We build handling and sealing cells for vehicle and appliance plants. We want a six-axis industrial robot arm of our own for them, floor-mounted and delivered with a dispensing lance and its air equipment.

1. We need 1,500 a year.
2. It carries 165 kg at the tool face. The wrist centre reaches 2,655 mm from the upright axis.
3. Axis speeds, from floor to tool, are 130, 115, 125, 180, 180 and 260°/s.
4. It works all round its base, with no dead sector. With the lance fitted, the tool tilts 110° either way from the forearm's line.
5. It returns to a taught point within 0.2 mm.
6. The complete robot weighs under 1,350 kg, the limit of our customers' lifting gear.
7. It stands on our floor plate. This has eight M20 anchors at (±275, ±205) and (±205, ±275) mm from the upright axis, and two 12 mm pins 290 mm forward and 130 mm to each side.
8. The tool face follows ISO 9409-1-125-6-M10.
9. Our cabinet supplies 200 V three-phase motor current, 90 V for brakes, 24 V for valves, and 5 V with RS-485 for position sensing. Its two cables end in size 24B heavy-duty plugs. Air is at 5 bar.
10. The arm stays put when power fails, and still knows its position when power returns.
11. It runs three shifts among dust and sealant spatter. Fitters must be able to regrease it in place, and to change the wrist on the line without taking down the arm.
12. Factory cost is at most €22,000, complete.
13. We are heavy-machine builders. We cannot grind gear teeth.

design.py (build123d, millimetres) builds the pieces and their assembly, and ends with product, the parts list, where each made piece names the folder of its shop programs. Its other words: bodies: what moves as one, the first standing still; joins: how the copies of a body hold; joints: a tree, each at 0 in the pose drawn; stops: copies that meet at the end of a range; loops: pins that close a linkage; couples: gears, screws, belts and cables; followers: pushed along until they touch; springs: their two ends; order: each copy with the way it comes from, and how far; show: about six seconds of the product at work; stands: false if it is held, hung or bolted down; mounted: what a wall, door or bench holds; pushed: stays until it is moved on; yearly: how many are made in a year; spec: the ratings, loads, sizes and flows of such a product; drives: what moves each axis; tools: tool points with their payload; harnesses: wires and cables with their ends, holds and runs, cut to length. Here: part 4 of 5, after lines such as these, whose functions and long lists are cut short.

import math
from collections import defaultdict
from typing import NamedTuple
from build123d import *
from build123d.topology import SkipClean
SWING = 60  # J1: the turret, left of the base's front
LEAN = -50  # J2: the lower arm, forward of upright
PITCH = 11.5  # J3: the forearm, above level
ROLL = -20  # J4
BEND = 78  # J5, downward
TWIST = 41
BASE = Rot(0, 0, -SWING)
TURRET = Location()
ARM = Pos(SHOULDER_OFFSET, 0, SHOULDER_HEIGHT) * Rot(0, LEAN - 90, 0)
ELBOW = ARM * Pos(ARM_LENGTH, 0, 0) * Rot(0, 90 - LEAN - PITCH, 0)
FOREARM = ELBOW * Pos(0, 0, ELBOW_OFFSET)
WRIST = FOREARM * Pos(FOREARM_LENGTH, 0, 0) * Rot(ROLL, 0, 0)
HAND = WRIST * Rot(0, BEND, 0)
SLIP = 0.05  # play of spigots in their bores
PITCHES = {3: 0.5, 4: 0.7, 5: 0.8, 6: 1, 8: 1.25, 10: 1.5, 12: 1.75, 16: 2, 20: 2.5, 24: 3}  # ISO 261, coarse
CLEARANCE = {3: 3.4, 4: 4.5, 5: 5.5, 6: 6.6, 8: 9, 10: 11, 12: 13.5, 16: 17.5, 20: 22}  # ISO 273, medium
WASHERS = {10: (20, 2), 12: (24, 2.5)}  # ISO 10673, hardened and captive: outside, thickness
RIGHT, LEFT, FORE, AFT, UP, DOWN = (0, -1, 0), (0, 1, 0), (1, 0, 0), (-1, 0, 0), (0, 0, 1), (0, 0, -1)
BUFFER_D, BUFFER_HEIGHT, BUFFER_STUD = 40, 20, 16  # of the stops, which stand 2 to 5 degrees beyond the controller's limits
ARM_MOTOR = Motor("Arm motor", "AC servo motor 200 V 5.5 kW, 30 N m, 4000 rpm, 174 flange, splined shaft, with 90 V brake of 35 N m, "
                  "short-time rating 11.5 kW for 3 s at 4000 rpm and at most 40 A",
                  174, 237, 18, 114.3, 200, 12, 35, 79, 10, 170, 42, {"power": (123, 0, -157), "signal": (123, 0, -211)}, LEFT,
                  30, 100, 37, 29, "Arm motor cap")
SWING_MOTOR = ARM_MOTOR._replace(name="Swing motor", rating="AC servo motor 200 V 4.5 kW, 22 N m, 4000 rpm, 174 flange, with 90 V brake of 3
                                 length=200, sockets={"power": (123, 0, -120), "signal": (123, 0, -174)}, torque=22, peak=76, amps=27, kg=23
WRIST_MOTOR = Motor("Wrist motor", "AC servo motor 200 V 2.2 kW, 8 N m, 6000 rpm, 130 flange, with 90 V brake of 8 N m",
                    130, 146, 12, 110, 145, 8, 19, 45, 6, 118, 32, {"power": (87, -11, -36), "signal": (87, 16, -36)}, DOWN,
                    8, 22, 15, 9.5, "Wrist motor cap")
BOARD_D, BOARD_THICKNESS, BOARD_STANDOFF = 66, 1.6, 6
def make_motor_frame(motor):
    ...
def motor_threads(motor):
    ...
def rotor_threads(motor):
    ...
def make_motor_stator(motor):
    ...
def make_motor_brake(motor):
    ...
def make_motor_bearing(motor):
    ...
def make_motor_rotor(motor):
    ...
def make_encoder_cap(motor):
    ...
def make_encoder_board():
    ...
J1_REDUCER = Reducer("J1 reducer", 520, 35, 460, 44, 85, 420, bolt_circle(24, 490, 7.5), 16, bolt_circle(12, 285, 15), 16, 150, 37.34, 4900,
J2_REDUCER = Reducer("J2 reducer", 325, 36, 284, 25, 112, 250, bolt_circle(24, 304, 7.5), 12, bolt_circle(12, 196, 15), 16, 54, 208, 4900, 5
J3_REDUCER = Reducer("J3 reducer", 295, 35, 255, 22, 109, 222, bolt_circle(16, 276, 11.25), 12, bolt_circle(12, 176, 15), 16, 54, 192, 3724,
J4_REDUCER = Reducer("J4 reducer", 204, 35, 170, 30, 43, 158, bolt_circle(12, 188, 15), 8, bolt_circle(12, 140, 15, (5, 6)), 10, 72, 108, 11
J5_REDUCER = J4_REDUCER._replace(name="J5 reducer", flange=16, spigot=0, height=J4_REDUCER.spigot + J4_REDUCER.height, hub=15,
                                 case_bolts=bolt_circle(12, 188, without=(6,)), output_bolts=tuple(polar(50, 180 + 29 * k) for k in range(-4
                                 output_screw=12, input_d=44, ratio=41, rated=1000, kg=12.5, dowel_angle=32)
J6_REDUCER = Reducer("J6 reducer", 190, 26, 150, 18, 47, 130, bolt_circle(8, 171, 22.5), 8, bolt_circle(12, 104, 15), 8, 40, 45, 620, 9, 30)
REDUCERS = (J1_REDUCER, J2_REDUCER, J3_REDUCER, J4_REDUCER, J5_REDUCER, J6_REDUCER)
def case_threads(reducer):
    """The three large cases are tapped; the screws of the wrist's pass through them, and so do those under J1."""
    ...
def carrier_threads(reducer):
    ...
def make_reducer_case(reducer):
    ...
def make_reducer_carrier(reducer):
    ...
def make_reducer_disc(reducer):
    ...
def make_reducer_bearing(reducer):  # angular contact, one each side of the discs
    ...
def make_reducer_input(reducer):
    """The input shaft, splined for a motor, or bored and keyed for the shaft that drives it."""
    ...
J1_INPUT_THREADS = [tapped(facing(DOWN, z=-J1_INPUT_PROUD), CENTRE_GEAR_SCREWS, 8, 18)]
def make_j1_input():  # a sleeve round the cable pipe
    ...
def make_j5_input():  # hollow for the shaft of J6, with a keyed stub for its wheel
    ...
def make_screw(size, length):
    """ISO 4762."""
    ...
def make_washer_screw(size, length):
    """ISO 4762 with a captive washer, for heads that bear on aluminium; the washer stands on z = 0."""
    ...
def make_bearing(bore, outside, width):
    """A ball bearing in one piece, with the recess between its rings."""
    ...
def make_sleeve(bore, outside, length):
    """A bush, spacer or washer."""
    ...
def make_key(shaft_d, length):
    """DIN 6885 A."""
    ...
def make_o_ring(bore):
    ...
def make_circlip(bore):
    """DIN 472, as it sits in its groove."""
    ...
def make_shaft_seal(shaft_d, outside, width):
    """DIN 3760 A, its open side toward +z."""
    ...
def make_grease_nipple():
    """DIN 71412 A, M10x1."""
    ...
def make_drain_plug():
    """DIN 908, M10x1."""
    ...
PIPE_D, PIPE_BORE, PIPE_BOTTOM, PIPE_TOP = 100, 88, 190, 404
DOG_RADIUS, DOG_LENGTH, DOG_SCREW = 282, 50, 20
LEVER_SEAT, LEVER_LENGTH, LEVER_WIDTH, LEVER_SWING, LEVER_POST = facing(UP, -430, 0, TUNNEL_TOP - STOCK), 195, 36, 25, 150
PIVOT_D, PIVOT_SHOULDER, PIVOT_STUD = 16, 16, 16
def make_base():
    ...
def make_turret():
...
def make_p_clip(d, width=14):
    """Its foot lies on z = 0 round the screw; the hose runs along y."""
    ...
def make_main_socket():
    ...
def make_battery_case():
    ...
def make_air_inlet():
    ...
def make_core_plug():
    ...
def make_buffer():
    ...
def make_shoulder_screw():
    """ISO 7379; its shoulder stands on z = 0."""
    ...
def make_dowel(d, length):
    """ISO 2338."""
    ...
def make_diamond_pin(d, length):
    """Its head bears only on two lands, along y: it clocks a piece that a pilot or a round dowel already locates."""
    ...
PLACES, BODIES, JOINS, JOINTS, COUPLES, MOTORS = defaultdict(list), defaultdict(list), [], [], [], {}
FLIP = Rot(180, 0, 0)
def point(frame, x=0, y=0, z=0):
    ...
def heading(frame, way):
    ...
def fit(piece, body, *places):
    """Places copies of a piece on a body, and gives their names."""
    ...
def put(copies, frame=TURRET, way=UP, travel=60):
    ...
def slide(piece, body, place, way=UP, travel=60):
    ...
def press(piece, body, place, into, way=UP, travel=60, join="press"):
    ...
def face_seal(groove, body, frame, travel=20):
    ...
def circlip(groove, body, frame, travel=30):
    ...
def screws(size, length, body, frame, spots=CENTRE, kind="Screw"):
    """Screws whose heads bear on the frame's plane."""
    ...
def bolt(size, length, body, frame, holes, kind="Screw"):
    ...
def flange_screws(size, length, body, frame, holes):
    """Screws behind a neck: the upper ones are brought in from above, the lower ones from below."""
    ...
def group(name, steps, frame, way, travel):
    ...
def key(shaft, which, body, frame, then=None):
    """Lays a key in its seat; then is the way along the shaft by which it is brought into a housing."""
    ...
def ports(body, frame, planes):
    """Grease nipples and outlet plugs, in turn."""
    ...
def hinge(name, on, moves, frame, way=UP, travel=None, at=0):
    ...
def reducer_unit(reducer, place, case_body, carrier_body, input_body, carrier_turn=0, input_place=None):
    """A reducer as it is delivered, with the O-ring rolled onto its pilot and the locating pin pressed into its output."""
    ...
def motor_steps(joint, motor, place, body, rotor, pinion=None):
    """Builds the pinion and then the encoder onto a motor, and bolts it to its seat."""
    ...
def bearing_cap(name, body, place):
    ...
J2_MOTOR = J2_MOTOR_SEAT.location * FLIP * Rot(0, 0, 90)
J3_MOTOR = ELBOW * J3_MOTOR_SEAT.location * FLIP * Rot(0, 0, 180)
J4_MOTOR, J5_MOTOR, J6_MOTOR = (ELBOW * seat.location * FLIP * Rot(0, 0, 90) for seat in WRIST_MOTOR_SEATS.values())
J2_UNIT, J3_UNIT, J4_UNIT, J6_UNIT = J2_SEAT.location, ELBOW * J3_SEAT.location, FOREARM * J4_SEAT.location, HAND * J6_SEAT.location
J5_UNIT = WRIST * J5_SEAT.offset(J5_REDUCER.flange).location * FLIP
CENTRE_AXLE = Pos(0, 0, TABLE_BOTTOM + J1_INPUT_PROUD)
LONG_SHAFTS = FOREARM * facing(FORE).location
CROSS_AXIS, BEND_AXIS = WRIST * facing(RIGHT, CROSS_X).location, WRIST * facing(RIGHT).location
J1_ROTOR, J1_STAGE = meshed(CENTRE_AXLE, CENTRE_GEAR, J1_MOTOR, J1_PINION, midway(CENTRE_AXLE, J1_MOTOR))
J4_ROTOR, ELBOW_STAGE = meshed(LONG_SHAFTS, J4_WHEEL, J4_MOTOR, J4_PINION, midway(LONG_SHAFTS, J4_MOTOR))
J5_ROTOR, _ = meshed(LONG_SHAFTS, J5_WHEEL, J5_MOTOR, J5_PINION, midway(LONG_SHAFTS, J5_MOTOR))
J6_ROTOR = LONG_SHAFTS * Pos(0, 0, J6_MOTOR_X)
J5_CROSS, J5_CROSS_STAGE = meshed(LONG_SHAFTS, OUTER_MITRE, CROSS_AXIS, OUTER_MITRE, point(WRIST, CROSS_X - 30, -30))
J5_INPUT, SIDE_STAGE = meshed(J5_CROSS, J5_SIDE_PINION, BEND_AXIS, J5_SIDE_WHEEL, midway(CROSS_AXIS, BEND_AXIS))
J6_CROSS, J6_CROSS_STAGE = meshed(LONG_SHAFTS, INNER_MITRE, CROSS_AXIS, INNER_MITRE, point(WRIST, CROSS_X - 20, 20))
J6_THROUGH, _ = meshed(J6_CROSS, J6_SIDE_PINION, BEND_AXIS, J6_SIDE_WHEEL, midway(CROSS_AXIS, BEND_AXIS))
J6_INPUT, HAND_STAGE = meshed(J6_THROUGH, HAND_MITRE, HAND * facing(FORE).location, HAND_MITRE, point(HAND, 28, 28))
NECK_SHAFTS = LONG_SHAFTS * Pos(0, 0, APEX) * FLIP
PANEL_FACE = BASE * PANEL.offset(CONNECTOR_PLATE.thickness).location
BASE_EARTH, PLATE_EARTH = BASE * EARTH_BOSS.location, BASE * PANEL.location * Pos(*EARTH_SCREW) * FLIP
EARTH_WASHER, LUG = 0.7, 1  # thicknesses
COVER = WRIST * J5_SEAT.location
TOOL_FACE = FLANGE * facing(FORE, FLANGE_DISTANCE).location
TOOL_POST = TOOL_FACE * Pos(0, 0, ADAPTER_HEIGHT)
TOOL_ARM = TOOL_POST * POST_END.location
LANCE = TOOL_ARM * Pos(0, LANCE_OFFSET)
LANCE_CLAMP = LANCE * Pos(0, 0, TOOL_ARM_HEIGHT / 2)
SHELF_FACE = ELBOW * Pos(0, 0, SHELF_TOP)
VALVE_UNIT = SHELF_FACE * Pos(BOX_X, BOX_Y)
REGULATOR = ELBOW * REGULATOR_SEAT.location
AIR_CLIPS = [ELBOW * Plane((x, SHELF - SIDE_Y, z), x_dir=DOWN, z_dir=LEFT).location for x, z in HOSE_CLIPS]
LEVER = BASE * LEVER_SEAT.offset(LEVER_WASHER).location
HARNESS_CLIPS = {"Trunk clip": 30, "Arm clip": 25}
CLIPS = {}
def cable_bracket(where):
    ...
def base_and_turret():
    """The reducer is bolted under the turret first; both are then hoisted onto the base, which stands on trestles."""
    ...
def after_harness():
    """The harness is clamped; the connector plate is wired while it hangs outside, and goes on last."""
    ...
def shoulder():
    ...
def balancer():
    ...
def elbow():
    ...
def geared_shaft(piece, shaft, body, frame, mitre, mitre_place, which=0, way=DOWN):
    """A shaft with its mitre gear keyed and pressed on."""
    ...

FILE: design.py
def wrist():
    return [
        slide("Wrist housing", "wrist", WRIST),
        face_seal(WRIST_SEAL, "wrist", WRIST),
        press("Bearing 6806", "wrist", CROSS_AXIS * Pos(0, 0, CROSS_BEARINGS[0]), "Wrist housing", DOWN, 130),
        press("Bearing 6806", "wrist", CROSS_AXIS * Pos(0, 0, CROSS_BEARINGS[1]), "Wrist housing", UP, 80),
        *group("J5 reducer", reducer_unit(J5_REDUCER, J5_UNIT, "wrist", "hand", "J5 input", carrier_turn=BEND,
                                          input_place=J5_INPUT * Pos(0, 0, J5_REDUCER.flange - J5_SEAT.origin.Y) * FLIP), WRIST, RIGHT, 130),
        screws(8, 30, "wrist", J5_UNIT * FLIP, J5_REDUCER.case_bolts),
        *group("cross tube", geared_shaft("Cross tube", CROSS_TUBE, "J5 cross", J5_CROSS, "Outer mitre gear", J5_CROSS), WRIST, LEFT, 210),
        key(CROSS_TUBE, 1, "J5 cross", J5_CROSS, UP),
        press("J5 side pinion", "J5 cross", J5_CROSS, "Cross tube"),
        press("J5 side wheel", "J5 input", J5_INPUT, "J5 reducer input"),
        *group("cross shaft", geared_shaft("Cross shaft", CROSS_SHAFT, "J6 cross", J6_CROSS, "Inner mitre gear", J6_CROSS * FLIP, way=UP), WRIST, LEFT, 240),
        key(CROSS_SHAFT, 1, "J6 cross", J6_CROSS, UP),
        press("J6 side pinion", "J6 cross", J6_CROSS, "Cross shaft"),
        *[slide("Spacer ring", "J6 cross", J6_CROSS * Pos(0, 0, z), way) for z, way in ((-INNER_MITRE.back - 2, DOWN), (SIDE_HUB_END, UP))],
        *bearing_cap("cross cap", "wrist", WRIST * CROSS_CAP.location),
        *group("hand", [slide("Hand housing", "hand", HAND), face_seal(HAND_SEAL, "hand", HAND)], HAND, LEFT, 120),
        bolt(12, 130, "hand", HAND, HAND_BOLTS, "Washer screw"),
        *group("through shaft", geared_shaft("Through shaft", THROUGH_SHAFT, "J6 through", J6_THROUGH, "Hand mitre gear", J6_THROUGH * FLIP, way=UP),
               WRIST, LEFT, 250),
        key(THROUGH_SHAFT, 1, "J6 through", J6_THROUGH, UP),
        press("J6 side wheel", "J6 through", J6_THROUGH, "Through shaft"),
        *[slide("Spacer ring", "J6 through", J6_THROUGH * Pos(0, 0, z), way) for z, way in ((-HAND_MITRE.back - 2, DOWN), (SIDE_HUB_END, UP))],
        *bearing_cap("hand cap", "hand", HAND * HAND_CAP.location),
        *[press(pin, "wrist", COVER * Pos(x, y, -8) * Rot(0, 0, 90), "Wrist housing") for pin, (x, y) in zip(("Dowel 6x16", "Diamond pin 6x16"), COVER_DOWELS)],
        *group("wrist cover", [slide("Wrist cover", "wrist", COVER),
                               *[press("Bearing 6902", "wrist", COVER * Pos(x, 0, COVER_DEPTH + 1), "Wrist cover", DOWN, 70) for x in (0, CROSS_X)],
                               *ports("wrist", COVER, [COVER_PORT])], COVER, UP, 70),
        bolt(6, 25, "wrist", COVER, COVER_BOLTS),  # its joint face is sealed with flange sealant, which is not drawn
        *group("stub shaft", [slide("Stub shaft", "J6 input", J6_INPUT), slide("Bearing 6007", "hand", J6_INPUT * Pos(0, 0, 44), DOWN),
                              key(J6_STUB, 0, "J6 input", J6_INPUT), key(J6_STUB, 1, "J6 input", J6_INPUT),
                              press("Hand mitre gear", "J6 input", J6_INPUT, "Stub shaft", DOWN)], HAND, FORE, 140),
        *group("J6 reducer", reducer_unit(J6_REDUCER, J6_UNIT, "hand", "flange", "J6 input", TWIST, input_place=J6_INPUT * Pos(0, 0, J6_SEAT.origin.X)), HAND, FORE, 50),
        screws(8, 40, "hand", J6_UNIT * Pos(0, 0, J6_REDUCER.flange), J6_REDUCER.case_bolts),
        slide("Tool flange", "flange", TOOL_FACE * Pos(0, 0, -FLANGE_THICKNESS)),
        bolt(8, 20, "flange", TOOL_FACE * Pos(0, 0, -FLANGE_THICKNESS), FLANGE_BOLTS),
        *group("wrist inputs", wrist_inputs(), WRIST, AFT, 130),
        circlip(NECK_CIRCLIP, "wrist", WRIST, 90),
    ]


def wrist_inputs():
    """The short input shafts of J5 and J6, one inside the other, each with its mitre gear and its sleeve."""
    rear = NECK_SHAFTS * Pos(0, 0, J5_RIB[0])
    inner = [slide("J6 neck shaft", "J6 rotor", NECK_SHAFTS), slide("Steady bearing", "J5 tube", rear * FLIP, DOWN)]
    return [
        slide("J5 neck shaft", "J5 tube", NECK_SHAFTS),
        press("Needle bearing", "J5 tube", NECK_SHAFTS * Pos(0, 0, NECK_BEARINGS[0]), "J5 neck shaft", UP, 70),
        *[slide("Bearing 6008", "wrist", NECK_SHAFTS * Pos(0, 0, z), way) for z, way in zip(NECK_BEARINGS, (DOWN, UP))],
        *[key(J5_NECK_SHAFT, which, "J5 tube", NECK_SHAFTS) for which in (0, 1)],
        press("Outer mitre gear", "J5 tube", NECK_SHAFTS, "J5 neck shaft", DOWN),
        *group("J6 neck shaft", inner, NECK_SHAFTS, UP, 110),
        press("J5 sleeve", "J5 tube", NECK_SHAFTS, "J5 neck shaft"),
        slide("Spacer sleeve", "J6 rotor", rear),
        *[key(J6_NECK_SHAFT, which, "J6 rotor", NECK_SHAFTS, way) for which, way in enumerate((DOWN, UP))],
        press("J6 sleeve", "J6 rotor", NECK_SHAFTS, "J6 neck shaft"),
        press("Inner mitre gear", "J6 rotor", NECK_SHAFTS, "J6 neck shaft", DOWN),
    ]


def forearm():
    arm = [
        slide("Forearm", "elbow", FOREARM),
        *ports("elbow", FOREARM, [FOREARM_PORT]),
        *group("J4 tube", [slide("J4 drive tube", "J4 tube", LONG_SHAFTS), slide("Bearing 6011", "elbow", LONG_SHAFTS * Pos(0, 0, TUBE_BEARING_X), DOWN)],
               FOREARM, AFT, 850),
        circlip(TUBE_CIRCLIP, "elbow", FOREARM, 50),
        key(J4_TUBE, 0, "J4 tube", LONG_SHAFTS),
        press("J4 wheel", "J4 tube", LONG_SHAFTS, "J4 drive tube", DOWN),  # each tube's free front end stands on the press's table
        press("Tube seal", "elbow", FOREARM * TUBE_SEAL.plane.offset(-TUBE_SEAL.depth).location, "Forearm", UP, 120),
        key(J4_TUBE, 1, "J4 tube", LONG_SHAFTS, UP),
        *group("J5 tube", [slide("J5 drive tube", "J5 tube", LONG_SHAFTS),
                           *[press("Steady bearing", "J5 tube", LONG_SHAFTS * seat.plane.location, "J5 drive tube", UP, STEADY_DEPTH + 5) for seat in STEADY_SEATS]],
               FOREARM, AFT, 900),
        press("Bearing 6908", "J4 tube", LONG_SHAFTS * Pos(0, 0, J4_WHEEL.start), "J4 wheel", DOWN, 80),
        *[key(J5_TUBE, which, "J5 tube", LONG_SHAFTS) for which in (0, 1)],
        press("J5 wheel", "J5 tube", LONG_SHAFTS, "J5 drive tube", DOWN),
        *group("J6 shaft", [slide("J6 drive shaft", "J6 rotor", LONG_SHAFTS), key(J6_SHAFT, 1, "J6 rotor", LONG_SHAFTS)], FOREARM, FORE, 920),
        key(J6_SHAFT, 0, "J6 rotor", LONG_SHAFTS),
        *group("J4 reducer", reducer_unit(J4_REDUCER, J4_UNIT, "elbow", "wrist", "J4 tube", carrier_turn=ROLL), FOREARM, FORE, 80),
        screws(8, 50, "elbow", J4_UNIT * Pos(0, 0, J4_REDUCER.flange), J4_REDUCER.case_bolts),
    ]
    JOINS.extend([["Bearing 6011-1", "Forearm-1", "press"], ["Bearing 6007-1", "Hand housing-1", "press"]])
    return [
        face_seal(FOREARM_SEAL, "elbow", ELBOW),
        *group("forearm", arm, FOREARM, FORE, 120),
        *flange_screws(12, 45, "elbow", FOREARM, FOREARM_BOLTS),
        *motor_steps("J6", WRIST_MOTOR, J6_MOTOR, "elbow", J6_ROTOR),
        *motor_steps("J4", WRIST_MOTOR, J4_MOTOR, "elbow", J4_ROTOR, "J4 pinion"),
        *motor_steps("J5", WRIST_MOTOR, J5_MOTOR, "elbow", J5_ROTOR, "J5 pinion"),
        *group("wrist", wrist(), FOREARM, FORE, 80),  # a unit: it comes off again by its ten screws
        *flange_screws(10, 30, "wrist", WRIST, WRIST_BOLTS),
    ]


def dress_pack():
    hood, clip = VALVE_UNIT * Pos(0, 0, BOX_HEIGHT), ELBOW * CONDUIT_CLIP.location
    deck = SHELF_FACE * Pos(DECK.origin.X, 0)
    regulator = {"Regulator": Plane.XY, "Regulator bonnet": DIAPHRAGM, "Regulator knob": SHUT_OFF, "Regulator gauge case": GAUGE, "Regulator gauge": GAUGE}
    plate = [
        slide("Side plate", "elbow", SHELF_FACE * FLIP),
        slide("Valve unit", "elbow", VALVE_UNIT),
        screws(6, 16, "elbow", VALVE_UNIT * Pos(0, 0, -SHELF) * FLIP, BOX_SCREWS),
        slide("Box hood", "elbow", hood * FLIP, DOWN, 150),
        screws(6, 10, "elbow", hood, BOX_SCREWS),
        *[step for place in AIR_CLIPS for step in (slide("Hose clip", "elbow", place, UP, 20), screws(6, 8, "elbow", place * Pos(0, 0, 2)))],
        *cable_bracket("shelf"),
    ]
    return [
        *group("side plate", plate, ELBOW, UP, 560),
        slide("Hose bracket", "elbow", SHELF_FACE),
        screws(10, 20, "elbow", deck, [spot for spot in DECK_SCREWS if spot[1] < 0]),
        screws(10, 25, "elbow", deck * Pos(0, 0, HOSE_BRACKET.thickness), [spot for spot in DECK_SCREWS if spot[1] > 0]),
        slide("Conduit clip", "elbow", clip, UP, 20),
        screws(6, 8, "elbow", clip * Pos(0, 0, 2)),
        put([copy for part, plane in regulator.items() for copy in fit(part, "elbow", REGULATOR * plane.location)], REGULATOR),
        screws(6, 12, "elbow", REGULATOR * Pos(0, 0, 3), REGULATOR_SCREWS),
    ]


def tool():
    holder = [slide("Tool adapter", "flange", TOOL_FACE), slide("Tool post", "flange", TOOL_POST), bolt(8, 30, "flange", TOOL_FACE, POST_BOLTS)]
    JOINS.append(["Lance-1", "Lance clamp-1", "clamp"])
    return [
        press("Diamond pin 10x20", "flange", TOOL_FACE * Pos(*TOOL_DOWEL[0], -12) * Rot(0, 0, 90), "Tool flange"),
        *group("tool holder", holder, TOOL_FACE, UP, 30),
        bolt(10, 20, "flange", TOOL_FACE, ADAPTER_BOLTS),
        slide("Tool arm", "flange", TOOL_ARM),
        bolt(8, 35, "flange", TOOL_ARM, TOOL_ARM_BOLTS),
        slide("Lance clamp", "flange", LANCE_CLAMP, LEFT),
        bolt(6, 50, "flange", TOOL_ARM, CLAMP_BOLTS),
        put([copy for part in ("Lance", "Nozzle", "Dispensing valve") for copy in fit(part, "flange", LANCE)], LANCE, DOWN, 215),
        bolt(8, 40, "flange", LANCE_CLAMP, PINCH_BOLTS),
    ]


ORDER = [{"put": fit("Base", "base", BASE)}, *base_and_turret(), *shoulder(), *balancer(), *elbow(), *forearm(), *dress_pack(), *tool(), *after_harness()]

# ---------------------------------------------------------------- joints and gear trains
hinge("J1", "base", "turret", TURRET, UP, (-185, 185), SWING)
hinge("J2", "turret", "lower arm", J2_UNIT, UP, (-60, 76), LEAN)
hinge("J3", "lower arm", "elbow", J3_UNIT, DOWN, (-79, 180), PITCH + LEAN)
# The wrist's ranges are the bare robot's; with this tool and its hose the controller must keep it out of their far corners
hinge("J4", "elbow", "wrist", J4_UNIT, UP, (-360, 360), ROLL)
hinge("J5", "wrist", "hand", WRIST, LEFT, (-BEND_LIMIT, BEND_LIMIT), BEND)
hinge("J6", "hand", "flange", J6_UNIT, UP, (-360, 360), TWIST)
hinge("J1 stop", "base", "stop lever", LEVER, UP, (-LEVER_SWING, LEVER_SWING))
hinge("balancer swing", "turret", "balancer", BALANCER, LEFT)
JOINTS.append({"name": "balancer stroke", "type": "slide", "on": "balancer", "moves": "balancer rod", "at": point(BALANCER, BALANCER_FRONT),
               "axis": heading(BALANCER, FORE)})

TRAINS = [  # turning body, its frame, what carries it, the joint that it follows, ratio, the two copies in mesh
    ("centre gear", CENTRE_AXLE, "turret", "J1", -J1_REDUCER.ratio, "J1 reducer input-1", "J1 reducer carrier-1"),
    ("J1 rotor", J1_ROTOR, "turret", "centre gear", J1_STAGE, "J1 pinion-1", "Centre gear-1"),
    ("J2 rotor", J2_MOTOR, "turret", "J2", J2_REDUCER.ratio, "J2 reducer input-1", "J2 reducer carrier-1"),
    ("J3 rotor", J3_MOTOR, "elbow", "J3", J3_REDUCER.ratio, "J3 reducer input-1", "J3 reducer carrier-1"),
    ("J4 tube", J4_UNIT, "elbow", "J4", J4_REDUCER.ratio, "J4 reducer input-1", "J4 reducer carrier-1"),
    ("J4 rotor", J4_ROTOR, "elbow", "J4 tube", ELBOW_STAGE, "J4 pinion-1", "J4 wheel-1"),
    ("J5 input", J5_INPUT, "wrist", "J5", -J5_REDUCER.ratio, "J5 reducer input-1", "J5 reducer carrier-1"),
    ("J5 cross", J5_CROSS, "wrist", "J5 input", 1 / SIDE_STAGE, "J5 side pinion-1", "J5 side wheel-1"),
    ("J5 tube", J4_UNIT, "wrist", "J5 cross", 1 / J5_CROSS_STAGE, "Outer mitre gear-2", "Outer mitre gear-1"),
    ("J5 rotor", J5_ROTOR, "elbow", "J5 tube", ELBOW_STAGE, "J5 pinion-1", "J5 wheel-1"),
    ("J6 input", J6_INPUT, "hand", "J6", J6_REDUCER.ratio, "J6 reducer input-1", "J6 reducer carrier-1"),
    ("J6 through", J6_THROUGH, "hand", "J6 input", 1 / HAND_STAGE, "Hand mitre gear-1", "Hand mitre gear-2"),
    ("J6 cross", J6_CROSS, "wrist", "J6 through", 1 / SIDE_STAGE, "J6 side pinion-1", "J6 side wheel-1"),
    ("J6 rotor", J6_ROTOR, "elbow", "J6 cross", 1 / J6_CROSS_STAGE, "Inner mitre gear-2", "Inner mitre gear-1"),
]
for turning_body, axle, carrier, leader, turns, *pair in TRAINS:
    hinge(turning_body, carrier, turning_body, axle)
    COUPLES.append({"follows": turning_body, "drive": leader, "ratio": turns, "between": pair, **({"unit": True} if "reducer" in pair[0] else {})})

EFFICIENCY = 0.8


def drive(joint, reducer, stages, speed, **coupled):
    """The torque at a joint is the motor's through the gearing, or the reducer's rating if that is less."""
    unit = MOTORS[joint]
    gain = abs(stages) * reducer.ratio * EFFICIENCY
    return {"joint": joint, "by": [unit["stator"], unit["rotor"]], "rated": round(min(unit["motor"].torque * gain, reducer.rated)),
            "peak": round(min(unit["motor"].peak * gain, 2.5 * reducer.rated)), "speed": speed, "brake": True, **coupled}


DRIVES = [
    drive("J1", J1_REDUCER, J1_STAGE, 130),
    drive("J2", J2_REDUCER, 1, 115),
    drive("J3", J3_REDUCER, 1, 125),
    drive("J4", J4_REDUCER, ELBOW_STAGE, 180),
    drive("J5", J5_REDUCER, ELBOW_STAGE / SIDE_STAGE, 180, **{"with": "J4"}),
    drive("J6", J6_REDUCER, 1 / SIDE_STAGE, 260, **{"with": "J5"}),  # and with J4
]


# The controller stands in a cabinet of its own, with the breaker, the fuses, the stop circuit and the contactors. It feeds the two sockets of the base:
#   motors    3 x 200 V from six servo amplifiers: at rated torque 27 A for J1, 37 A for J2 and J3, and 15 A for J4 to J6, by single cores from the power socket
#   brakes    90 V DC, 0.5 A each, from the amplifiers' brake outputs, by a pair from the signal socket; they close without current
#   encoders  5 V, 0.1 A each, and RS-485 to the axis card, by each motor's signal cable; 6 V from the battery case keeps the turn counts, on 15 uA each
#   valves    24 V, 0.25 A, from two outputs of the controller, by the valve cable; air at 5 bar by the hose
#   earth     to each motor by a core beside its phases, and to the base and its connector plate by wires of their own
POWER_LEADS = {SWING_MOTOR.name: (6, "M40 6"), ARM_MOTOR.name: (10, "M40 6"), WRIST_MOTOR.name: (2.5, "M23 6")}  # mm2 and plug; the six never run at rated torque together
POWER_CORES, BRAKE_CORES = {"U": "brown", "V": "black", "W": "grey", "PE": "green-yellow"}, {"brake+": "red", "brake-": "blue"}
ENCODER_CORES = {"+5V": "red", "GND": "black", "SD": "white", "SDN": "green", "BAT": "yellow"}
VALVE_CORES = {"+24V": "brown", "0V": "blue", "METER": "white", "DISPENSE": "black"}
AIR_HOSE = {"kind": "PU hose 8x5.5", "d": 8}


def terminal(on, by, frame, **words):
    """A cable's end that leaves along the frame's z."""
    return {"on": on, "by": by, "at": point(frame), "out": heading(frame, UP), "row": heading(frame, LEFT), **words}


def clipped(copy, place, d):
    return {"by": copy, "at": point(place, d / 2 + 9, 0, d / 2 + 2.5), "along": heading(place, LEFT)}


def led(frame, *spots):
    return [point(frame, *spot) for spot in spots]


def valve_port(name):
    face, _, length = VALVE_PORTS[name]
    return VALVE_UNIT * face.offset(length).location


def motor_wires(k, joint):
    """Loose fine-stranded cores bear four times the twist of a jacketed motor cable."""
    motor = MOTORS[joint]["motor"]
    size, _ = POWER_LEADS[motor.name]
    return [*[[f"{joint} {net}", f"power.{4 * k + pin}", f"{joint} power.{pin}", f"{size} mm2 flex PTFE 600 V {colour}", 0 if net == "PE" else motor.amps]
              for pin, (net, colour) in enumerate(POWER_CORES.items(), 1)],
            *[[f"{joint} {net}", f"signal.{48 + 2 * k + pin}", f"{joint} power.{4 + pin}", f"0.75 mm2 flex PTFE 600 V {colour}", 0.5]
              for pin, (net, colour) in enumerate(BRAKE_CORES.items(), 1)]]


def encoder_cable(k, joint):
    return {"kind": "5x0.25 screened torsion robot cable", "d": 5, "from": "signal", "to": f"{joint} signal",
            "cores": [[f"{joint} {net}", str(5 * k + pin), str(pin), colour, 0.1] for pin, (net, colour) in enumerate(ENCODER_CORES.items(), 1)]}


PANEL_BACK = PANEL_FACE * Rot(0, 180, 0)
ARM_HARNESS = {
    "name": "Arm",
    "after": "Regulator-1",
    "ends": {
        **{end: terminal("Connector plate-1", f"heavy-duty {poles}", PANEL_BACK * Pos(-x, 0, 16), drawn=f"{end.title()} socket-1", amps=amps, mm2=mm2, keyed="by its insert")
           for end, x, poles, amps, mm2 in zip(("power", "signal"), SOCKETS_X, (26, 64), (40, 10), (10, 2.5))},
        **{end: {"on": f"Earth screw-{k}", "by": "ring M6", "at": point(seat, z=EARTH_WASHER), "out": heading(BASE, way), "row": heading(seat, UP)}
           for k, end, seat, way in ((1, "base earth", BASE_EARTH, DOWN), (2, "plate earth", PLATE_EARTH, LEFT))},
        "battery": terminal("Battery case-1", "lead", PANEL_BACK * Pos(-BATTERY_X, 0, BATTERY_SPOUT), pitch=0.8),
        "air": terminal("Air inlet-1", "fitting", PANEL_BACK * Pos(-AIR_INLET[0], AIR_INLET[1], 18)),
        **{f"{joint} {which}": terminal(unit["frame"], plug, unit["place"] * unit["motor"].socket(which).location, keyed=f"by its length and the tag {joint}", mm2=mm2)
           for joint, unit in MOTORS.items() for which, mm2, plug in (("power", *POWER_LEADS[unit["motor"].name]), ("signal", 0.5, "M12 5"))},
        "valves": terminal("Valve unit-1", "M12 4", valve_port("signal")),
        "regulator": terminal("Regulator-1", "fitting", REGULATOR * REGULATOR_PORTS["in"].location),
    },
    "holds": {
        **{where: {**clipped(*clip), "after": clip[0]} for where, clip in CLIPS.items()},
        "breakout": {"at": point(ELBOW, -56, -78, 255), "along": heading(ELBOW, (0, -0.45, -0.9))},
        **{f"clip {k}": clipped(f"Hose clip-{k}", place, AIR_HOSE["d"]) for k, place in enumerate(AIR_CLIPS, 1)},
    },

    "runs": [
        {"via": ["power", 300, *led(BASE, (-310, -90, 100)), "base"], "cover": "ties"},
        {"via": ["signal", 265, *led(BASE, (-310, -50, 95)), "base"], "cover": "ties"},
        {"via": ["battery", 170, "signal"], "cover": "sleeve"},
        ["air", 305, *led(BASE, (-370, -25, 150), (-290, -55, 130)), "base"],
        ["power", 305, *led(BASE, (-390, -30, 70), (-420, 55, 90)), "base earth"],
        ["power", 220, "plate earth"],
        # 550 of this run rise along J1's axis: 340 degrees of twist a metre at most
        {"via": ["base", 930, *led(BASE, (-235, 115, 70), (-140, 115, 50), (-50, 40, 50), (0, 0, 130), (0, 0, 400)), "arch"], "cover": "braid"},
        {"via": ["arch", 330, *led(TURRET, (-50, 60, 725), (-110, 50, 650)), "J1 power"], "cover": "braid"},
        ["arch", 295, *led(TURRET, (-45, 45, 715), (-105, 10, 670)), "J1 signal"],
        {"via": ["arch", 570, *led(TURRET, (25, 80, 715), (60, 70, 630), (65, -30, 565), (70, -110, 552), (135, -192, 546)), "J2 power"], "cover": "braid"},
        ["arch", 565, *led(TURRET, (25, 55, 705), (55, 40, 650), (75, -100, 585), (160, -237, 550)), "J2 signal"],
        {"via": ["arch", 555, *led(TURRET, (40, 100, 745), (95, 135, 660), (55, 105, 510)), "table"], "cover": "braid"},
        {"via": ["table", 820, *led(TURRET, (50, 400, 430), (200, 520, 490), (350, 440, 610)), "lower hub"], "cover": "braid"},
        {"via": ["lower hub", 1110, *led(ARM, (150, 270, -20), (540, 280, -60), (940, 285, -10)), "upper hub"], "cover": "braid"},
        {"via": ["upper hub", 1150, *led(ELBOW, (40, 500, 70), (190, 470, 260), (235, 230, 400)), "shelf"], "cover": "braid"},
        {"via": ["shelf", 295, *led(ELBOW, (-42, -10, 370)), "breakout"], "cover": "ties"},
        {"via": ["breakout", 105, "J3 power"], "cover": "braid"},
        ["breakout", 175, "J3 signal"],
        {"via": ["shelf", 280, *led(ELBOW, (-20, 70, 410), (-55, 110, 360)), "J4 power"], "cover": "braid"},
        ["shelf", 250, *led(ELBOW, (0, 65, 408), (-35, 92, 360)), "J4 signal"],
        {"via": ["shelf", 330, *led(ELBOW, (-15, 30, 400), (-50, -25, 350), (-40, -95, 320)), "J5 power"], "cover": "braid"},
        ["shelf", 430, *led(ELBOW, (-40, 25, 410), (-100, -40, 350), (-55, -125, 320)), "J5 signal"],
        {"via": ["shelf", 275, *led(ELBOW, (-40, 48, 415), (-78, 35, 362)), "J6 power"], "cover": "braid"},
        ["shelf", 245, *led(ELBOW, (-15, 38, 405), (-48, 10, 358)), "J6 signal"],
        ["shelf", 140, "valves"],
        ["breakout", 410, *led(ELBOW, (-62, -190, 120), (-95, -255, -5)), "clip 1", 80, "clip 2", 315, *led(ELBOW, (175, -215, -25)), "regulator"],
    ],
    "wires": [
        *[wire for k, joint in enumerate(sorted(MOTORS)) for wire in motor_wires(k, joint)],
        *[[f"{net}>{joint} {net}", f"battery.{2 * k + lead}", f"signal.{5 * k + pin}", f"AWG26 {ENCODER_CORES[net]}", 0.001]
          for k, joint in enumerate(sorted(MOTORS)) for net, lead, pin in (("BAT", 1, 5), ("GND", 2, 2))],
        ["PE", "power.25", "base earth.1", "10 mm2 flex green-yellow"],
        ["PE", "power.26", "plate earth.1", "4 mm2 green-yellow"],
    ],
    "cables": [
        *[encoder_cable(k, joint) for k, joint in enumerate(sorted(MOTORS))],
        {"kind": "4x0.34 torsion robot cable", "d": 5, "from": "signal", "to": "valves",
         "cores": [[net, str(30 + pin), str(pin), colour, 0.25] for pin, (net, colour) in enumerate(VALVE_CORES.items(), 1)]},
        {**AIR_HOSE, "from": "air", "to": "regulator"},
    ],
}
VALVE_SUPPLY = {
    "name": "Valve air",
    "ends": {"regulator": terminal("Regulator-1", "fitting", REGULATOR * REGULATOR_PORTS["out"].location),
             "valves": terminal("Valve unit-1", "fitting", valve_port("air in"))},
    "runs": [["regulator", 515, *led(ELBOW, (250, -135, 70), (256, -195, 200), (240, -225, 350)), "valves"]],
    "cables": [{**AIR_HOSE, "from": "regulator", "to": "valves"}],
}
TOOL_HARNESS = {
    "name": "Tool",
    "ends": {"valves": terminal("Valve unit-1", "fitting", valve_port("air out")), "tool": terminal("Dispensing valve-1", "fitting", LANCE * HOSE_INLET.location)},
    "holds": {"clip": clipped("Conduit clip-1", ELBOW * CONDUIT_CLIP.location, CONDUIT_D)},
    "runs": [
        ["valves", 295, "clip"],
        {"via": ["clip", 2100, *led(TURRET, (-40, 175, 1790), (75, 205, 1635), (190, 90, 1400), (270, -110, 1275), (335, -330, 1390), (395, -420, 1570),
                                 (526, -425, 1731), (695, -373, 1732), (820, -281, 1635)), "tool"], "cover": "conduit 17"},
    ],
    "cables": [{**AIR_HOSE, "from": "valves", "to": "tool"}],
}


def encoder_lead(joint, unit):
    """The wires from the signal socket come out of the motor's end shield, under the cap."""
    return {"name": f"{joint} encoder", "after": unit["board"],
            "ends": {"board": {"board": unit["board"], "ref": "J1"}, "motor": terminal(unit["frame"], "lead", unit["back"] * Pos(BOARD_D / 2 + 5, 0), pitch=1.25)},
            "runs": [["board", 15, "motor"]],
            "wires": [[net, f"board.{pin}", f"motor.{pin}", f"AWG28 {colour}", 0.1] for pin, (net, colour) in enumerate(ENCODER_CORES.items(), 1)]}


HARNESSES = [ARM_HARNESS, VALVE_SUPPLY, TOOL_HARNESS, *(encoder_lead(joint, unit) for joint, unit in MOTORS.items())]

# ================================================================ parts list
YELLOW, DARK, BLACK_PAINT, STEEL, BLACK_STEEL = "#e0b810 paint", "#26282a paint", "black paint", "steel", "blackened steel"
IRON, ALUMINIUM, MILD_STEEL = "cast iron", "aluminium 6061-T6", "mild steel S235"
CAST_ALUMINIUM = "aluminium A356"  # A356-T6, heat-treated before it is machined
C45, ALLOY_STEEL, GEAR_STEEL, SHAFT_STEEL = "steel C45", "alloy steel 42CrMo4", "case-hardening steel 16MnCr5", "hardened shaft steel"
MOTOR_SHARES = {"frame": 0.28, "stator": 0.38, "rotor": 0.2, "brake": 0.124, "bearing": 0.008}  # of a unit's mass
REDUCER_SHARES = {"case": 0.32, "carrier": 0.45, "input": 0.04, "cycloid disc": 0.08, "main bearing": 0.015}


def made(material, finish, *names):
    return {name: {"folder": name.lower().replace(" ", "_"), "material": material, "finish": finish} for name in names}


def bought(name, grams, finish=STEEL, material="steel", taps=(), stud=None):
    """taps are its tapped holes; stud is the diameter, pitch and length of a thread that points down from its origin."""
    threads = [{"male": False, "d": tap.d, "pitch": tap.pitch, "from": point(place), "to": point(place, z=-tap.depth)} for tap in taps for place in tap.places()]
    if stud:
        threads.append({"male": True, "d": stud[0], "pitch": stud[1], "from": [0, 0, 0], "to": [0, 0, -stud[2]]})
    return {"bought": name, "grams": round(grams, 1), "finish": finish, "material": material, **({"threads": threads} if threads else {})}


def washer_screw(size, length):
    grams = 0.0062 * size ** 2 * (length + 2.7 * size)
    return bought(f"socket head cap screw M{size} x {length}, 12.9, with captive hardened washer", grams, BLACK_STEEL, stud=(size, PITCHES[size], length - WASHERS[size][1]))


def motor_parts(motor):
    finishes, taps = {"frame": BLACK_PAINT, "stator": "copper"}, {"frame": motor_threads(motor), "rotor": rotor_threads(motor)}
    return {f"{motor.name} {part}": bought(motor.rating, 1000 * motor.kg * share, finishes.get(part, STEEL), taps=taps.get(part, ()))
            for part, share in MOTOR_SHARES.items()}


def reducer_parts(reducer):
    name = f"cycloidal reducer {reducer.flange_d} flange, {reducer.ratio:g}:1, {reducer.rated} N m"
    taps = {"case": case_threads(reducer), "carrier": carrier_threads(reducer), "input": J1_INPUT_THREADS if reducer is J1_REDUCER else ()}
    return {f"{reducer.name} {part}": bought(name, 1000 * reducer.kg * share, BLACK_PAINT if part == "case" else STEEL, taps=taps.get(part, ()))
            for part, share in REDUCER_SHARES.items()}


PIECES = {
    **made(IRON, DARK, "Base"),
    **made(IRON, YELLOW, "Turret", "Lower arm", "Balancer case", "Balancer lid"),
    **made(CAST_ALUMINIUM, YELLOW, "Elbow casing", "Forearm", "Wrist housing", "Wrist cover", "Hand housing"),
    **made(ALUMINIUM, YELLOW, "Bearing cap"),
    **made(GEAR_STEEL, STEEL, "Centre gear", "J1 pinion", "J4 pinion", "J5 pinion", "J4 wheel", "J5 wheel", "J5 side pinion", "J5 side wheel", "J6 side pinion",
           "J6 side wheel", "J5 sleeve", "J6 sleeve", "J6 neck shaft"),
    **made(ALLOY_STEEL, STEEL, "J4 drive tube", "J5 drive tube", "J5 neck shaft", "Cross tube", "Cross shaft", "Through shaft", "Stub shaft", "Crank pin"),
    **made(ALLOY_STEEL, BLACK_STEEL, "Near trunnion", "Far trunnion"),
    **made(C45, BLACK_STEEL, "Piston", "Rod guide", "Stop lever", "Tool flange"),
    **made(SHAFT_STEEL, STEEL, "J6 drive shaft"),
    **made(SHAFT_STEEL, "chrome", "Balancer rod"),
    **made(C45, YELLOW, "Rod fork"),
    **made(C45, STEEL, "Cable pipe"),
    **made("spring steel", BLACK_STEEL, *SPRINGS),
    **made("PA6-GF30", "#c0281e plastic", "Arm motor cap", "Wrist motor cap"),
    **made("FR4", "green", "Encoder board"),
    **made(MILD_STEEL, "zinc steel", "Cable bracket", "Cable strap", "Hose bracket"),
    **made(MILD_STEEL, DARK, "Connector plate"),
    **made(MILD_STEEL, YELLOW, "Side plate"),
    **made(MILD_STEEL, "#77787a paint", "Box hood"),
    **made(ALUMINIUM, "aluminium", "Tool adapter", "Tool post", "Tool arm", "Lance clamp"),
    **{name: part for motor in (SWING_MOTOR, ARM_MOTOR, WRIST_MOTOR) for name, part in motor_parts(motor).items()},
    **{name: part for reducer in REDUCERS for name, part in reducer_parts(reducer).items()},
    **{name: {"bought": name.replace("Screw", "ISO4762")} for name in PLACES if name.startswith("Screw")},
    **{name: washer_screw(*map(int, name.split("M")[1].split("x"))) for name in PLACES if name.startswith("Washer screw")},
    **{name: {"bought": name.replace("O-ring", "ORING")} for name in PLACES if name.startswith("O-ring")},
    **{name: {"bought": name.replace("Dowel", "ISO2338")} for name in PLACES if name.startswith("Dowel")},
    **{name: {"bought": name.replace("Key", "parallel key DIN 6885 A"), "material": "steel", "finish": STEEL} for name in PLACES if name.startswith("Key")},
    **{f"Diamond pin {d}x{length}": bought(f"hardened diamond locating pin {d} x {length}, round shank ground to {d} p6", grams)
       for d, length, grams in ((10, 20, 10), (8, 16, 5), (6, 16, 3))},
    "Bearing 6902": {"bought": "BEARING 6902"},
    "Steady bearing": bought("sealed ball bearing 6902-2RZ, 15 x 28 x 7, greased for life", 16),
    "Bearing 6806": bought("ball bearing 6806, 30 x 42 x 7", 26),
    "Bearing 6007": bought("ball bearing 6007, 35 x 62 x 14", 155),
    "Bearing 6008": bought("ball bearing 6008, 40 x 68 x 15", 190),
    "Bearing 6908": bought("sealed ball bearing 6908-2RS, 40 x 62 x 12", 110),
    "Bearing 6011": bought("sealed ball bearing 6011-2RS, 55 x 90 x 18", 390),
    "Needle bearing": bought("drawn cup needle roller bearing HK1712, 17 x 23 x 12", 12),
    "Outer mitre gear": bought("hardened and ground mitre gear, module 2, 30 teeth, bore 29.95", 230),
    "Inner mitre gear": bought("hardened and ground mitre gear, module 2, 20 teeth, bore 14.97", 90),
    "Hand mitre gear": bought("hardened and ground mitre gear, module 2, 28 teeth, bore 14.97", 190),
    "Coupling": bought("rigid keyed shaft coupling 19 to 15", 430, BLACK_STEEL, taps=[COUPLING_SCREW]),
    "Earth screw": {"bought": "ISO4762 M6x8"},
    "Earth lock washer": bought("toothed lock washer DIN 6797 A 6.4 x 11 x 0.7", 0.3, "zinc steel", "spring steel"),
    "Set screw": {"bought": "ISO4026 M6x8"},
    "Rod bush": bought("self-lubricating PTFE-lined wrapped bush 40 x 44 x 30", 60, "bronze", "bronze"),
    "Rod wiper": bought("steel-cased rod wiper 40 x 50 x 7", 14, "black rubber", "rubber NBR"),
    "Trunnion bush": bought("flanged wrapped bronze bush with grease pockets 40 x 44 x 26", 58, "bronze", "bronze"),
    "Crank bush": bought("wrapped bronze bush with grease pockets and lip seals 35 x 39 x 40", 70, "bronze", "bronze"),
    "Pipe seal": bought("shaft seal DIN 3760 A 100 x 120 x 12", 60, "black rubber", "rubber NBR"),
    "Tube seal": bought("shaft seal DIN 3760 A 55 x 72 x 8, FKM", 22, "black rubber", "rubber FKM"),
    "Circlip 68": {**bought("bore circlip DIN 472 68 x 2.5, groove 71 x 2.65", 17, BLACK_STEEL, "spring steel"), "flexible": True},
    "Circlip 90": {**bought("bore circlip DIN 472 90 x 3, groove 93.5 x 3.15", 32, BLACK_STEEL, "spring steel"), "flexible": True},
    "End washer M10": bought("shaft end washer 11 x 44 x 3", 34),
    "End washer M6": bought("shaft end washer 6.6 x 28 x 3", 14),
    "Spacer ring": bought("support washer DIN 988 15 x 21 x 2", 2.5),
    "Spacer sleeve": bought("spacer sleeve 15 x 20 x 6", 6),
    "Board spacer": bought("spacer sleeve 3.2 x 6 x 6", 1, "brass", "brass"),
    "Grease nipple": bought("grease nipple DIN 71412 A M10x1", 6, "zinc steel", stud=(10, 1, 5.5)),
    "Drain plug": bought("screw plug DIN 908 M10x1", 6, BLACK_STEEL, stud=(10, 1, 7)),
    "Core plug": bought("sealing plug for a hole of 40", 30, "black rubber", "rubber NBR"),
    "Stop buffer": bought("stop buffer 40 x 20, M10", 60, "black plastic", "polyurethane", stud=(10, 1.5, BUFFER_STUD)),
    "Dog sleeve": bought("hardened spacer sleeve 21 x 40 x 50", 360, BLACK_STEEL),
    "Lever pivot": bought("shoulder screw ISO 7379 16 x 16, M12", 75, BLACK_STEEL, stud=(12, 1.75, PIVOT_STUD)),
    "Lever washer": {"bought": "ISO7089 M16"},
    "Power socket": bought("heavy-duty bulkhead socket 24B, modular, 24 poles 40 A and earth, 690 V", 420, "aluminium", "aluminium"),
    "Signal socket": bought("heavy-duty bulkhead socket 24B, 64 poles 10 A, 250 V", 370, "aluminium", "aluminium"),
    "Battery case": bought("encoder backup battery box 6 V, with 4 D cells and a 0.5 A fuse", 750, "black plastic", "ABS"),
    "Air inlet": bought("bulkhead push-in fitting 8, M14x1", 35, "nickel", "brass", stud=(14, 1, 18)),
    "Valve unit": bought("metering valve unit 24 V 6 W", 5200, "#303234 paint", "aluminium", VALVE_THREADS),
    **{name: bought("pressure regulator G1/2 with shut-off valve and gauge", *part) for name, part in {
        "Regulator": (950, "#8b8d90 paint", "aluminium"), "Regulator bonnet": (220, "#3c4042 paint", "aluminium"), "Regulator knob": (30, "black plastic", "ABS"),
        "Regulator gauge case": (130, "black plastic", "ABS"), "Regulator gauge": (20, "white plastic", "ABS")}.items()},
    "Hose clip": bought("cushioned P-clip 8", 8, BLACK_STEEL),
    "Conduit clip": bought("cushioned P-clip 23", 20, BLACK_STEEL),
    **{name: bought(f"cushioned P-clip {d}, band 20 wide", d + 6, BLACK_STEEL) for name, d in HARNESS_CLIPS.items()},
    "Dispensing valve": bought("air-operated dispensing valve with cartridge and lance", 900, BLACK_PAINT, "aluminium"),
    "Lance": bought("air-operated dispensing valve with cartridge and lance", 560, "stainless steel", "stainless steel"),
    "Nozzle": bought("air-operated dispensing valve with cartridge and lance", 40, "black plastic", "acetal"),
}


def copies(name, piece):
    return [place * piece for place in PLACES[name]]


if __name__ == "__main__":
    assembly = Compound(children=[
        *copies("Base", make_base()),  # Base
        *copies("Turret", make_turret()),  # Turret
        *copies("Lower arm", make_lower_arm()),  # Lower arm
        *copies("Balancer case", make_balancer_case()),  # Balancer case
        *copies("Balancer lid", make_balancer_lid()),  # Balancer lid
        *copies("Elbow casing", make_elbow_casing()),  # Elbow casing
        *copies("Forearm", make_forearm()),  # Forearm
        *copies("Wrist housing", make_wrist_housing()),  # Wrist housing
        *copies("Wrist cover", make_wrist_cover()),  # Wrist cover
        *copies("Hand housing", make_hand_housing()),  # Hand housing
        *copies("Bearing cap", make_turning(BEARING_CAP)),  # Bearing cap
        *copies("Centre gear", make_spur(CENTRE_GEAR)),  # Centre gear
        *copies("J1 pinion", make_spur(J1_PINION)),  # J1 pinion
        *copies("J4 pinion", make_spur(J4_PINION)),  # J4 pinion
        *copies("J5 pinion", make_spur(J5_PINION)),  # J5 pinion
        *copies("J4 wheel", make_spur(J4_WHEEL)),  # J4 wheel
        *copies("J5 wheel", make_spur(J5_WHEEL)),  # J5 wheel
        *copies("J5 side pinion", make_spur(J5_SIDE_PINION)),  # J5 side pinion
        *copies("J5 side wheel", make_spur(J5_SIDE_WHEEL)),  # J5 side wheel
        *copies("J6 side pinion", make_spur(J6_SIDE_PINION)),  # J6 side pinion
        *copies("J6 side wheel", make_spur(J6_SIDE_WHEEL)),  # J6 side wheel
        *copies("J4 drive tube", make_turning(J4_TUBE)),  # J4 drive tube
        *copies("J5 drive tube", make_turning(J5_TUBE)),  # J5 drive tube
        *copies("J5 neck shaft", make_turning(J5_NECK_SHAFT)),  # J5 neck shaft
        *copies("J6 neck shaft", make_turning(J6_NECK_SHAFT)),  # J6 neck shaft
        *copies("J5 sleeve", make_drive_sleeve(J5_SLEEVE)),  # J5 sleeve
        *copies("J6 sleeve", make_drive_sleeve(J6_SLEEVE)),  # J6 sleeve
        *copies("Cross tube", make_turning(CROSS_TUBE)),  # Cross tube
        *copies("Cross shaft", make_turning(CROSS_SHAFT)),  # Cross shaft
        *copies("Through shaft", make_turning(THROUGH_SHAFT)),  # Through shaft
        *copies("Stub shaft", make_turning(J6_STUB)),  # Stub shaft
        *copies("Crank pin", make_turning(CRANK_PIN)),  # Crank pin
        *copies("Near trunnion", make_turning(NEAR_TRUNNION)),  # Near trunnion
        *copies("Far trunnion", make_turning(FAR_TRUNNION)),  # Far trunnion
        *copies("Piston", make_turning(PISTON)),  # Piston
        *copies("Rod guide", make_turning(ROD_GUIDE)),  # Rod guide
        *copies("Tool flange", make_turning(TOOL_FLANGE)),  # Tool flange
        *copies("J6 drive shaft", make_turning(J6_SHAFT)),  # J6 drive shaft
        *copies("Balancer rod", make_turning(BALANCER_ROD)),  # Balancer rod
        *copies("Rod fork", make_rod_fork()),  # Rod fork
        *copies("Cable pipe", make_turning(CABLE_PIPE)),  # Cable pipe
        *copies("Outer spring", make_spring("Outer spring")),  # Outer spring
        *copies("Middle spring", make_spring("Middle spring")),  # Middle spring
        *copies("Inner spring", make_spring("Inner spring")),  # Inner spring
        *copies("Arm motor cap", make_encoder_cap(ARM_MOTOR)),  # Arm motor cap
        *copies("Wrist motor cap", make_encoder_cap(WRIST_MOTOR)),  # Wrist motor cap
        *copies("Encoder board", make_encoder_board()),  # Encoder board
        *copies("Cable bracket", make_sheet(CABLE_BRACKET)),  # Cable bracket
        *copies("Cable strap", make_sheet(CABLE_STRAP)),  # Cable strap
        *copies("Stop lever", make_sheet(STOP_LEVER)),  # Stop lever
        *copies("Hose bracket", make_sheet(HOSE_BRACKET)),  # Hose bracket
        *copies("Connector plate", make_sheet(CONNECTOR_PLATE)),  # Connector plate
        *copies("Side plate", make_sheet(SIDE_PLATE)),  # Side plate
        *copies("Box hood", make_sheet(HOOD)),  # Box hood
        *copies("Tool adapter", make_turning(TOOL_ADAPTER)),  # Tool adapter
        *copies("Tool post", make_tool_post()),  # Tool post
        *copies("Tool arm", make_tool_arm()),  # Tool arm
        *copies("Lance clamp", make_lance_clamp()),  # Lance clamp
        *copies("Swing motor frame", make_motor_frame(SWING_MOTOR)),  # Swing motor frame
        *copies("Swing motor stator", make_motor_stator(SWING_MOTOR)),  # Swing motor stator
        *copies("Swing motor rotor", make_motor_rotor(SWING_MOTOR)),  # Swing motor rotor
        *copies("Swing motor brake", make_motor_brake(SWING_MOTOR)),  # Swing motor brake
        *copies("Swing motor bearing", make_motor_bearing(SWING_MOTOR)),  # Swing motor bearing
        *copies("Arm motor frame", make_motor_frame(ARM_MOTOR)),  # Arm motor frame
        *copies("Arm motor stator", make_motor_stator(ARM_MOTOR)),  # Arm motor stator
        *copies("Arm motor rotor", make_motor_rotor(ARM_MOTOR)),  # Arm motor rotor
        *copies("Arm motor brake", make_motor_brake(ARM_MOTOR)),  # Arm motor brake
        *copies("Arm motor bearing", make_motor_bearing(ARM_MOTOR)),  # Arm motor bearing
        *copies("Wrist motor frame", make_motor_frame(WRIST_MOTOR)),  # Wrist motor frame
        *copies("Wrist motor stator", make_motor_stator(WRIST_MOTOR)),  # Wrist motor stator
        *copies("Wrist motor rotor", make_motor_rotor(WRIST_MOTOR)),  # Wrist motor rotor
        *copies("Wrist motor brake", make_motor_brake(WRIST_MOTOR)),  # Wrist motor brake
        *copies("Wrist motor bearing", make_motor_bearing(WRIST_MOTOR)),  # Wrist motor bearing
        *copies("J1 reducer case", make_reducer_case(J1_REDUCER)),  # J1 reducer case
        *copies("J1 reducer carrier", make_reducer_carrier(J1_REDUCER)),  # J1 reducer carrier
        *copies("J1 reducer input", make_j1_input()),  # J1 reducer input
        *copies("J1 reducer cycloid disc", make_reducer_disc(J1_REDUCER)),  # J1 reducer cycloid disc
        *copies("J1 reducer main bearing", make_reducer_bearing(J1_REDUCER)),  # J1 reducer main bearing
        *copies("J2 reducer case", make_reducer_case(J2_REDUCER)),  # J2 reducer case
        *copies("J2 reducer carrier", make_reducer_carrier(J2_REDUCER)),  # J2 reducer carrier
        *copies("J2 reducer input", make_reducer_input(J2_REDUCER)),  # J2 reducer input
        *copies("J2 reducer cycloid disc", make_reducer_disc(J2_REDUCER)),  # J2 reducer cycloid disc
        *copies("J2 reducer main bearing", make_reducer_bearing(J2_REDUCER)),  # J2 reducer main bearing
        *copies("J3 reducer case", make_reducer_case(J3_REDUCER)),  # J3 reducer case
        *copies("J3 reducer carrier", make_reducer_carrier(J3_REDUCER)),  # J3 reducer carrier
        *copies("J3 reducer input", make_reducer_input(J3_REDUCER)),  # J3 reducer input
        *copies("J3 reducer cycloid disc", make_reducer_disc(J3_REDUCER)),  # J3 reducer cycloid disc
        *copies("J3 reducer main bearing", make_reducer_bearing(J3_REDUCER)),  # J3 reducer main bearing
        *copies("J4 reducer case", make_reducer_case(J4_REDUCER)),  # J4 reducer case
        *copies("J4 reducer carrier", make_reducer_carrier(J4_REDUCER)),  # J4 reducer carrier
        *copies("J4 reducer input", make_reducer_input(J4_REDUCER)),  # J4 reducer input
        *copies("J4 reducer cycloid disc", make_reducer_disc(J4_REDUCER)),  # J4 reducer cycloid disc
        *copies("J4 reducer main bearing", make_reducer_bearing(J4_REDUCER)),  # J4 reducer main bearing
        *copies("J5 reducer case", make_reducer_case(J5_REDUCER)),  # J5 reducer case
        *copies("J5 reducer carrier", make_reducer_carrier(J5_REDUCER)),  # J5 reducer carrier
        *copies("J5 reducer input", make_j5_input()),  # J5 reducer input
        *copies("J5 reducer cycloid disc", make_reducer_disc(J5_REDUCER)),  # J5 reducer cycloid disc
        *copies("J5 reducer main bearing", make_reducer_bearing(J5_REDUCER)),  # J5 reducer main bearing
        *copies("J6 reducer case", make_reducer_case(J6_REDUCER)),  # J6 reducer case
        *copies("J6 reducer carrier", make_reducer_carrier(J6_REDUCER)),  # J6 reducer carrier
        *copies("J6 reducer input", make_reducer_input(J6_REDUCER)),  # J6 reducer input
        *copies("J6 reducer cycloid disc", make_reducer_disc(J6_REDUCER)),  # J6 reducer cycloid disc
        *copies("J6 reducer main bearing", make_reducer_bearing(J6_REDUCER)),  # J6 reducer main bearing
        *copies("Screw M3x12", make_screw(3, 12)),  # Screw M3x12
        *copies("Screw M4x8", make_screw(4, 8)),  # Screw M4x8
        *copies("Screw M4x10", make_screw(4, 10)),  # Screw M4x10
        *copies("Screw M6x8", make_screw(6, 8)),  # Screw M6x8
        *copies("Screw M6x10", make_screw(6, 10)),  # Screw M6x10
        *copies("Screw M6x12", make_screw(6, 12)),  # Screw M6x12
        *copies("Screw M6x16", make_screw(6, 16)),  # Screw M6x16
        *copies("Screw M6x25", make_screw(6, 25)),  # Screw M6x25
        *copies("Screw M6x50", make_screw(6, 50)),  # Screw M6x50
        *copies("Screw M8x16", make_screw(8, 16)),  # Screw M8x16
        *copies("Screw M8x20", make_screw(8, 20)),  # Screw M8x20
        *copies("Screw M8x25", make_screw(8, 25)),  # Screw M8x25
        *copies("Screw M8x30", make_screw(8, 30)),  # Screw M8x30
        *copies("Screw M8x35", make_screw(8, 35)),  # Screw M8x35
        *copies("Screw M8x40", make_screw(8, 40)),  # Screw M8x40
        *copies("Screw M8x50", make_screw(8, 50)),  # Screw M8x50
        *copies("Screw M10x20", make_screw(10, 20)),  # Screw M10x20
        *copies("Screw M10x25", make_screw(10, 25)),  # Screw M10x25
        *copies("Screw M12x40", make_screw(12, 40)),  # Screw M12x40
        *copies("Screw M12x130", make_screw(12, 130)),  # Screw M12x130
        *copies("Screw M16x45", make_screw(16, 45)),  # Screw M16x45
        *copies("Screw M16x60", make_screw(16, 60)),  # Screw M16x60
        *copies("Screw M16x65", make_screw(16, 65)),  # Screw M16x65
        *copies("Screw M16x70", make_screw(16, 70)),  # Screw M16x70
        *copies("Screw M16x80", make_screw(16, 80)),  # Screw M16x80
        *copies("Screw M20x30", make_screw(20, 30)),  # Screw M20x30
        *copies("Screw M20x80", make_screw(20, 80)),  # Screw M20x80
        *copies("Washer screw M10x30", make_washer_screw(10, 30)),  # Washer screw M10x30
        *copies("Washer screw M12x45", make_washer_screw(12, 45)),  # Washer screw M12x45
        *copies("Washer screw M12x80", make_washer_screw(12, 80)),  # Washer screw M12x80
        *copies("Washer screw M12x130", make_washer_screw(12, 130)),  # Washer screw M12x130
        *copies("O-ring 67.5x2", make_o_ring(67.5)),  # O-ring 67.5x2
        *copies("O-ring 90x2", make_o_ring(90)),  # O-ring 90x2
        *copies("O-ring 116x2", make_o_ring(116)),  # O-ring 116x2
        *copies("O-ring 120x2", make_o_ring(120)),  # O-ring 120x2
        *copies("O-ring 142x2", make_o_ring(142)),  # O-ring 142x2
        *copies("O-ring 147x2", make_o_ring(147)),  # O-ring 147x2
        *copies("O-ring 167x2", make_o_ring(167)),  # O-ring 167x2
        *copies("O-ring 193x2", make_o_ring(193)),  # O-ring 193x2
        *copies("O-ring 252x2", make_o_ring(252)),  # O-ring 252x2
        *copies("O-ring 281x2", make_o_ring(281)),  # O-ring 281x2
        *copies("O-ring 457x2", make_o_ring(457)),  # O-ring 457x2
        *copies("Dowel 6x16", make_dowel(6, 16)),  # Dowel 6x16
        *copies("Diamond pin 10x20", make_diamond_pin(10, 20)),  # Diamond pin 10x20
        *copies("Diamond pin 8x16", make_diamond_pin(8, 16)),  # Diamond pin 8x16
        *copies("Diamond pin 6x16", make_diamond_pin(6, 16)),  # Diamond pin 6x16
        *copies("Key 5x14", make_key(15, 14)),  # Key 5x14
        *copies("Key 5x16", make_key(15, 16)),  # Key 5x16
        *copies("Key 5x22", make_key(15, 22)),  # Key 5x22
        *copies("Key 6x14", make_key(40, 14)),  # Key 6x14
        *copies("Key 6x16", make_key(40, 16)),  # Key 6x16
        *copies("Key 6x20", make_key(40, 20)),  # Key 6x20
        *copies("Bearing 6806", make_bearing(30, 42, CROSS_BEARING_WIDTH)),  # Bearing 6806
        *copies("Steady bearing", make_bearing(15, 28, 7)),  # Steady bearing
        *copies("Bearing 6902", make_bearing(15, 28, 7)),  # Bearing 6902
        *copies("Bearing 6007", make_bearing(35, 62, 14)),  # Bearing 6007
        *copies("Bearing 6008", make_bearing(40, 68, NECK_BEARING_WIDTH)),  # Bearing 6008
        *copies("Bearing 6908", make_bearing(40, 62, 12)),  # Bearing 6908
        *copies("Bearing 6011", make_bearing(55, 90, TUBE_BEARING_WIDTH)),  # Bearing 6011
        *copies("Needle bearing", make_bearing(17, 23, 12)),  # Needle bearing
        *copies("Outer mitre gear", make_mitre(OUTER_MITRE)),  # Outer mitre gear
        *copies("Inner mitre gear", make_mitre(INNER_MITRE)),  # Inner mitre gear
        *copies("Hand mitre gear", make_mitre(HAND_MITRE)),  # Hand mitre gear
        *copies("Coupling", make_coupling()),  # Coupling
        *copies("Earth screw", make_screw(6, 8)),  # Earth screw
        *copies("Earth lock washer", make_sleeve(6.4, 11, EARTH_WASHER)),  # Earth lock washer
        *copies("Set screw", make_set_screw()),  # Set screw
        *copies("Rod bush", make_sleeve(ROD_D + SLIP, ROD_D + 4, ROD_BUSH)),  # Rod bush

        *copies("Rod wiper", make_shaft_seal(ROD_D, ROD_D + 10, WIPER)),  # Rod wiper
        *copies("Trunnion bush", make_flanged_bush()),  # Trunnion bush
        *copies("Crank bush", make_sleeve(CRANK_PIN_D, CRANK_PIN_D + 4, CRANK_WIDTH)),  # Crank bush
        *copies("Pipe seal", make_shaft_seal(PIPE_D, 120, 12)),  # Pipe seal
        *copies("Tube seal", make_shaft_seal(55, TUBE_SEAL.d, TUBE_SEAL.depth)),  # Tube seal
        *copies("Circlip 68", make_circlip(68)),  # Circlip 68
        *copies("Circlip 90", make_circlip(90)),  # Circlip 90
        *copies("End washer M10", make_sleeve(CLEARANCE[10], 44, 3)),  # End washer M10
        *copies("End washer M6", make_sleeve(CLEARANCE[6], 28, 3)),  # End washer M6
        *copies("Spacer ring", make_sleeve(15.1, 21, 2)),  # Spacer ring
        *copies("Spacer sleeve", make_sleeve(15.1, 20, J6_SLEEVE.start - J5_RIB[0])),  # Spacer sleeve
        *copies("Board spacer", make_sleeve(3.2, 6, BOARD_STANDOFF)),  # Board spacer
        *copies("Grease nipple", make_grease_nipple()),  # Grease nipple
        *copies("Drain plug", make_drain_plug()),  # Drain plug
        *copies("Core plug", make_core_plug()),  # Core plug
        *copies("Stop buffer", make_buffer()),  # Stop buffer
        *copies("Dog sleeve", make_sleeve(DOG_SCREW + 1, 40, DOG_LENGTH)),  # Dog sleeve
        *copies("Lever pivot", make_shoulder_screw()),  # Lever pivot
        *copies("Lever washer", make_sleeve(17, 30, LEVER_WASHER)),  # Lever washer
        *copies("Power socket", make_main_socket()),  # Power socket
        *copies("Signal socket", make_main_socket()),  # Signal socket
        *copies("Battery case", make_battery_case()),  # Battery case
        *copies("Air inlet", make_air_inlet()),  # Air inlet
        *copies("Valve unit", make_valve_unit()),  # Valve unit
        *copies("Regulator", make_regulator()),  # Regulator
        *copies("Regulator bonnet", make_bonnet()),  # Regulator bonnet
        *copies("Regulator knob", make_shut_off_knob()),  # Regulator knob
        *copies("Regulator gauge case", make_gauge_case()),  # Regulator gauge case
        *copies("Regulator gauge", make_gauge()),  # Regulator gauge
        *copies("Hose clip", make_p_clip(8)),  # Hose clip
        *copies("Conduit clip", make_p_clip(CONDUIT_D)),  # Conduit clip
        *copies("Trunk clip", make_p_clip(HARNESS_CLIPS["Trunk clip"], 20)),  # Trunk clip
        *copies("Arm clip", make_p_clip(HARNESS_CLIPS["Arm clip"], 20)),  # Arm clip
        *copies("Dispensing valve", make_dispensing_valve()),  # Dispensing valve
        *copies("Lance", make_lance()),  # Lance
        *copies("Nozzle", make_nozzle()),  # Nozzle
    ])
